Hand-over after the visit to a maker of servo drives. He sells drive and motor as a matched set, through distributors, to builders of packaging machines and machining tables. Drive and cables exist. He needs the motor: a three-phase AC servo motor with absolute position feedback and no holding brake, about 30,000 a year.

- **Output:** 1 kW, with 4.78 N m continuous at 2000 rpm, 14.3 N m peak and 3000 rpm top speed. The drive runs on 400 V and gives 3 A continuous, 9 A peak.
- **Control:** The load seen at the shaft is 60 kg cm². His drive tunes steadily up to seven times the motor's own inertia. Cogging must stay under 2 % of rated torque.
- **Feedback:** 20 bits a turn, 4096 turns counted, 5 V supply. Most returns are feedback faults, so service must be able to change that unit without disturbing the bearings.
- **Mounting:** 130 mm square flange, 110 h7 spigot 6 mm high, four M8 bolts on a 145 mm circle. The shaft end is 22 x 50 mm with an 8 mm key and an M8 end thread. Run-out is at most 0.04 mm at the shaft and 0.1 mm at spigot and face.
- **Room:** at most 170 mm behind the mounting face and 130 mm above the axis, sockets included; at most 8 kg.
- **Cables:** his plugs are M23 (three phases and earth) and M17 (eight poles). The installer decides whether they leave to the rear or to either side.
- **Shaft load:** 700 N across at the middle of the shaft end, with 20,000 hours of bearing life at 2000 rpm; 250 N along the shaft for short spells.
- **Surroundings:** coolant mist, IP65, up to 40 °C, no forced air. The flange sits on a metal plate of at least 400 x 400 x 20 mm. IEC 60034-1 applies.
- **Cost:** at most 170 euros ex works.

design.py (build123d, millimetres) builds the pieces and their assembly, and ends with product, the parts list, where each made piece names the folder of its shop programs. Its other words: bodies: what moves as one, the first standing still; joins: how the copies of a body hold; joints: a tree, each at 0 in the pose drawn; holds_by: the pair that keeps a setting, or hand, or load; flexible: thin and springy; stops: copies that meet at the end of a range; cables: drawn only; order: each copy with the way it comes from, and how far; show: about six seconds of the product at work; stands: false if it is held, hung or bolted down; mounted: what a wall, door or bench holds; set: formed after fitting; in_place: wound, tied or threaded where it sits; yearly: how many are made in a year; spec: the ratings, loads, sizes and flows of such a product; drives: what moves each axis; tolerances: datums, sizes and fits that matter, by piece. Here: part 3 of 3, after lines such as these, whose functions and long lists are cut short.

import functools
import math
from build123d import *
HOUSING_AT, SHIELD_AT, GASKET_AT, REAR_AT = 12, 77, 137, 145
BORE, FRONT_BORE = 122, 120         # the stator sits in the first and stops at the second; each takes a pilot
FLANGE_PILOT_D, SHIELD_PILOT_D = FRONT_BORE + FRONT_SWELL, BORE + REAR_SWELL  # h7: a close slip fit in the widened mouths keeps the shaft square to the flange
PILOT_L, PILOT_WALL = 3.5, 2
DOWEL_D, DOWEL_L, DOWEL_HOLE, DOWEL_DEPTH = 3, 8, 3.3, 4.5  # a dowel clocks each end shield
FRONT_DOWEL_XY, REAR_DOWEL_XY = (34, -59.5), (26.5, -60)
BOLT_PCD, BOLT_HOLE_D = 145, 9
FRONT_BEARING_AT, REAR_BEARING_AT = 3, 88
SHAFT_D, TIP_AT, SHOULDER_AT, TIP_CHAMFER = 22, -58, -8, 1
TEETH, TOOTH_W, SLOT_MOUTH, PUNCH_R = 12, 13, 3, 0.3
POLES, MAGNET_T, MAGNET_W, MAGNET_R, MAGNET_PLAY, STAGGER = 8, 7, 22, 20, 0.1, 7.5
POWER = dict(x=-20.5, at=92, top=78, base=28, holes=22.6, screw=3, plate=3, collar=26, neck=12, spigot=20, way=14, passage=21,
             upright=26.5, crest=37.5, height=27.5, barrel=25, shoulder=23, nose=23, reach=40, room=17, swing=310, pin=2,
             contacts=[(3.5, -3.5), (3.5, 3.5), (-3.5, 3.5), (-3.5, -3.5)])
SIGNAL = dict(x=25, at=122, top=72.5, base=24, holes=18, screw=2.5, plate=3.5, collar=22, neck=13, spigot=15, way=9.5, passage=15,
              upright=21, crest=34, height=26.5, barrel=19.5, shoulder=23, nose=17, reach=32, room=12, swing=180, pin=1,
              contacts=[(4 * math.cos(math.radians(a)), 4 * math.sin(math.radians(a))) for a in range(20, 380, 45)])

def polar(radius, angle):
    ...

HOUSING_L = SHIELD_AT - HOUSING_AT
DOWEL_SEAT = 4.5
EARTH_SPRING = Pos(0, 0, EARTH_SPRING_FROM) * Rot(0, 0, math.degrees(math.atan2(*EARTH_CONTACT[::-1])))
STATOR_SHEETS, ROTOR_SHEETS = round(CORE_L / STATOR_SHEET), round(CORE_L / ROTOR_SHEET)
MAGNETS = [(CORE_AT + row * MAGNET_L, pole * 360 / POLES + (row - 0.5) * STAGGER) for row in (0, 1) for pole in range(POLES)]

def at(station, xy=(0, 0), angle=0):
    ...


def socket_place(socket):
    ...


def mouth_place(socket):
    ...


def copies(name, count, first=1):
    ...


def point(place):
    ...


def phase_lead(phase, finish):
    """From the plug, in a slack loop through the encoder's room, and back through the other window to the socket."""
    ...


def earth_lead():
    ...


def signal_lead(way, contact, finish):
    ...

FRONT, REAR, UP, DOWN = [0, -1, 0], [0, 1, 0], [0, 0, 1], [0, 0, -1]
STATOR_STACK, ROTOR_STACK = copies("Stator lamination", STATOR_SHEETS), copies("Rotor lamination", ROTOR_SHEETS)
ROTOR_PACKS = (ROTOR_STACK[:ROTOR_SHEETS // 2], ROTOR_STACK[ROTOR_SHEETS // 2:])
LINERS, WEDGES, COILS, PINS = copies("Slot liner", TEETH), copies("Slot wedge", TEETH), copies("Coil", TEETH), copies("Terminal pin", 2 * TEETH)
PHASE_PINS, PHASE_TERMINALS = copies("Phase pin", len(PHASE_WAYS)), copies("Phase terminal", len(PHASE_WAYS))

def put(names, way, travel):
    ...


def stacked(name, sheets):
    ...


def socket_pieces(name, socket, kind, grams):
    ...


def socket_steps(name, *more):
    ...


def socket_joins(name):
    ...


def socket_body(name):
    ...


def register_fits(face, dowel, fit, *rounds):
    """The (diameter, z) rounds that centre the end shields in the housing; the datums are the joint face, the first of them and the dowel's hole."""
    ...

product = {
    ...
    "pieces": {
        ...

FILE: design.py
        "Earth spring": {"bought": "earthing spring of the M23 power socket", "material": "phosphor bronze", "finish": "nickel", "flexible": True},
        **socket_pieces("Power", POWER, "M23 power socket, 3 poles and earth, 630 V 30 A, IP67", (22, 62, 20, 4, 1)),
        **socket_pieces("Signal", SIGNAL, "M17 signal socket, 8 poles, 60 V 3.6 A, IP67", (20, 40, 8, 2, 0.2)),
    },
    "bodies": {
        "frame": ["Stator housing-1"],
        "rotor": ["Shaft-1", "Key-1", *ROTOR_STACK, *copies("Magnet", 2 * POLES), "Magnet wrap-1", "End ring-1", "Balancing disc-1", "Front bearing inner-1", "Rear bearing inner-1",
                  "Front circlip-1", "Rear circlip-1", "Encoder hub-1", "Centre screw-1"],
        "power elbow": [*socket_body("Power"), "Earth spring-1", "Nose ring-1"],
        "signal elbow": socket_body("Signal"),
    },
    "joins": [
        # every screw but the earth screw is set with thread locker, which is not listed
        *[[a, b, "glue"] for stack in (STATOR_STACK, *ROTOR_PACKS) for a, b in zip(stack, stack[1:])],  # each stack is baked on a mandrel, and its varnish bonds the sheets
        *[[sheet, "Stator housing-1", "press"] for sheet in STATOR_STACK],  # shrunk
        *[[sheet, "Shaft-1", "press"] for sheet in ROTOR_STACK],
        *[[insulator, coil, "tie"] for insulator in ("Front insulator-1", "Rear insulator-1") for coil in COILS],
        *[[wedge, liner, "glue"] for wedge, liner in zip(WEDGES, LINERS)],  # trickled resin bonds turns, liners and wedges
        *[[pin, other, how] for k, pin in enumerate(PINS) for other, how in (("Rear insulator-1", "press"), (COILS[k % TEETH], "solder"), ("Link board-1", "solder"))],
        ["Guard ring-1", "Link board-1", "glue"],  # the trickled resin bonds it too
        ["Rear insulator-1", "Link board-1", "stake"], ["Phase header-1", "Link board-1", "solder"], ["Phase plug-1", "Phase header-1", "snap"],
        *[[pin, other, how] for pin in PHASE_PINS for other, how in (("Phase header-1", "press"), ("Link board-1", "solder"))],
        *[[terminal, "Phase plug-1", "press"] for terminal in PHASE_TERMINALS],  # each also has a lance, which is not drawn
        *[[f"Magnet-{k + 1}", ROTOR_STACK[ROTOR_SHEETS // 4 + k // POLES * ROTOR_SHEETS // 2], "glue"] for k in range(2 * POLES)],  # each is glued to all the sheets of its row
        ["Magnet wrap-1", "Magnet-1", "glue"],  # its resin bonds it to all the magnets
        *[[name, "Shaft-1", "press"] for name in ("Key-1", "End ring-1", "Balancing disc-1", "Front bearing inner-1", "Rear bearing inner-1")],
        *[[name, "Stator housing-1", "press"] for name in (*copies("Dowel", 2), "Stator pin-1")],
        ["Shaft seal-1", "Front flange-1", "press"], ["Front bearing outer-1", "Front flange-1", "press"],
        ["Encoder plug-1", "Encoder body-1", "press"],  # it also has a latch, which is not drawn
        ["Rating plate-1", "Stator housing-1", "glue"], ["Warning label-1", "Stator housing-1", "glue"],
        *socket_joins("Power"), *socket_joins("Signal"),  # the contacts are crimped on their leads and clip into the inserts
    ],
    "joints": [
        {"name": "shaft", "type": "hinge", "on": "frame", "moves": "rotor", "at": point(at(FRONT_BEARING_AT)), "axis": REAR},
        *[{"name": f"{name.lower()} swivel", "type": "hinge", "on": "frame", "moves": f"{name.lower()} elbow", "at": point(socket_place(socket)), "axis": UP,
           "range": [-socket["swing"] / 2, socket["swing"] / 2], "holds_by": [f"{name} swivel seal-1", f"{name} base-1"]} for name, socket in (("Power", POWER), ("Signal", SIGNAL))],
    ],
    "stops": [{"joint": f"{name.lower()} swivel", "at": side * socket["swing"] / 2, "between": [f"{name} elbow-1", f"{name} base-1"]}
              for name, socket in (("Power", POWER), ("Signal", SIGNAL)) for side in (-1, 1)],
    "drives": [{"joint": "shaft", "by": ["Stator lamination-1", "Magnet-1"], "rated": 4.78, "peak": 14.3, "speed": 3000 * 6, "brake": False}],
    # Supply: the drive in the cabinet gives both rails, and holds the fuses, the winding's thermal model, safe torque off and the stop circuit.
    #   400 V three-phase, 3 A rated and 9 A peak: power contacts U, V, W -> three 0.75 mm2 leads -> keyed plug (600 V, 13 A) -> link board -> terminal pins -> four coils a phase, in star.
    #   Earth: the leading contact PE -> 0.75 mm2 lead -> ring lug, lock washer and screw of its own on the rear shield; and -> earth spring -> the socket's turning shell.
    #   5 V, 0.15 A at most: signal contacts 1 and 2 -> keyed plug -> encoder. Clock comes in on 6 and 4, data goes out on 5 and 8; 3 and 7 are free.
    #   There is no brake and no fan.
    "cables": [
        *[phase_lead(phase, f"{colour} plastic") for phase, colour in enumerate(("brown", "black", "grey"))], earth_lead(),
        *[signal_lead(way, pin - 1, f"{colour} plastic") for way, (pin, colour) in enumerate(((5, "blue"), (4, "green"), (6, "yellow"), (2, "black"), (1, "red"), (8, "white")))],
    ],
    "order": [
        {"put": ["Stator housing-1"]}, put("Stator pin-1", [1, 0, 0], 10),
        stacked("core", STATOR_STACK),
        {"group": "header", "steps": [{"put": ["Phase header-1"]}, put(PHASE_PINS, REAR, 15)]},
        {"group": "stator", "steps": [
            {"put": ["@core"]}, put(LINERS, REAR, 60), put("Front insulator-1", FRONT, 15), put("Rear insulator-1", REAR, 15), put(PINS, REAR, 12),
            {"put": COILS, "in_place": "wound"}, put(WEDGES, FRONT, 70), put("Link board-1", REAR, 10), put("@header", REAR, 8),
            put("Guard ring-1", REAR, 20)]},
        put("@stator", REAR, 70), put("Dowel-1", FRONT, 10), put("Dowel-2", REAR, 10),
        stacked("front pack", ROTOR_PACKS[0]), stacked("rear pack", ROTOR_PACKS[1]),
        {"group": "rotor", "steps": [
            {"put": ["Shaft-1"]}, put("Balancing disc-1", FRONT, 145), put("@rear pack", FRONT, 135), put("@front pack", FRONT, 110), put("End ring-1", FRONT, 85),
            *[put(f"Magnet-{k + 1}", [round(v, 3) for v in at(0, polar(1, angle)).position - at(0).position], 10) for k, (_, angle) in enumerate(MAGNETS)],
            {"put": ["Magnet wrap-1"], "in_place": "wound"},
            put(["Rear bearing inner-1", "Rear bearing outer-1"], REAR, 35), put("Rear circlip-1", REAR, 20)]},
        {"group": "drive end", "steps": [  # as the rotor is pressed in, a sleeve backs the inner ring through the empty seal seat
            {"put": ["Front flange-1"]}, put(["Front bearing inner-1", "Front bearing outer-1"], REAR, 20), put("Bearing retainer-1", REAR, 10), put(copies("Retainer screw", 3), REAR, 12),
            put("Flange seal-1", REAR, 10), put("@rotor", REAR, 85), put("Front circlip-1", FRONT, 65)]},
        put("@drive end", FRONT, 115), put(copies("Flange screw", 4), FRONT, 25),
        {"group": "shield", "steps": [  # wired on the bench; the phase plug passes the pedestal, and waits behind the web
            {"put": ["Rear shield-1"]},
            # each socket comes as one unit with its leads, and its elbow is swung aside to reach the screws; here it is built up in place
            *socket_steps("Power", put("Earth spring-1", [round(v, 3) for v in (mouth_place(POWER) * EARTH_SPRING).x_axis.direction], 6)), put("Nose ring-1", REAR, 16), *socket_steps("Signal"),
            put("Earth lug-1", FRONT, 30), put("Lock washer-1", FRONT, 30), put("Earth screw-1", FRONT, 40),
            put("Wave spring-1", FRONT, 35), put("Creep ring-1", FRONT, 25), put("Shield seal-1", FRONT, 10)]},
        {"group": "plug", "steps": [{"put": ["Phase plug-1"]}, put(PHASE_TERMINALS, REAR, 16)]},
        put("@shield", REAR, 50), put(copies("Shield screw", 4), REAR, 75), put("@plug", REAR, 45),
        {"group": "encoder", "steps": [{"put": ["Encoder body-1", "Encoder hub-1"]}, put("Spring mount-1", FRONT, 8), put(copies("Body screw", 4), FRONT, 10)]},
        put("@encoder", REAR, 30), put("Centre screw-1", REAR, 32), put(copies("Mount washer", 2), REAR, 28), put(copies("Mount screw", 2), REAR, 32),
        {"put": ["Encoder plug-1"], "path": [[0, 0, 6], [0, 10, 0]]},
        put("Cover gasket-1", REAR, 10), put("Encoder cover-1", REAR, 12), put(copies("Cover screw", 4), REAR, 20),
        put("Shaft seal-1", FRONT, 62), put("Key-1", UP, 10), put("Rating plate-1", [1, 0, 0], 10), put("Warning label-1", UP, 10),
    ],
    "show": [
        {"move": {"shaft": 90}, "seconds": 0.7}, {"move": {"shaft": -90}, "seconds": 0.9},
        {"move": {"power swivel": -90, "signal swivel": 90}, "seconds": 0.9},
        {"move": {"shaft": 1440}, "seconds": 2.6, "steady": True},
        {"move": {"power swivel": 0, "signal swivel": 0}, "seconds": 0.9},
    ],
    "tolerances": {
        "Front flange": register_fits(HOUSING_AT, (*FRONT_DOWEL_XY, HOUSING_AT - DOWEL_DEPTH / 2), "h7", (FLANGE_PILOT_D, HOUSING_AT + PILOT_L / 2)),
        "Stator housing": register_fits(0, (*FRONT_DOWEL_XY, DOWEL_SEAT / 2), "H7", (BORE, HOUSING_L / 2), (FRONT_BORE, PILOT_L)),
        "Rear shield": register_fits(0, (*REAR_DOWEL_XY, DOWEL_DEPTH / 2), "h7", (SHIELD_PILOT_D, -PILOT_L / 2)),
    },
    "stands": False,
    "mounted": ["Front flange-1"],
    "spec": {"grams": 7000, "volts": 400, "watts": 1000, "ip": 65, "mates": [["Front flange-1", f"PCD {BOLT_PCD}"]],
             "loads": [{"joint": "shaft", "newton_metres": 14.3}, {"on": "Shaft-1", "newtons": 700, "way": [0, 0, -1], "at": point(at((TIP_AT + SHOULDER_AT) / 2))}]},
}
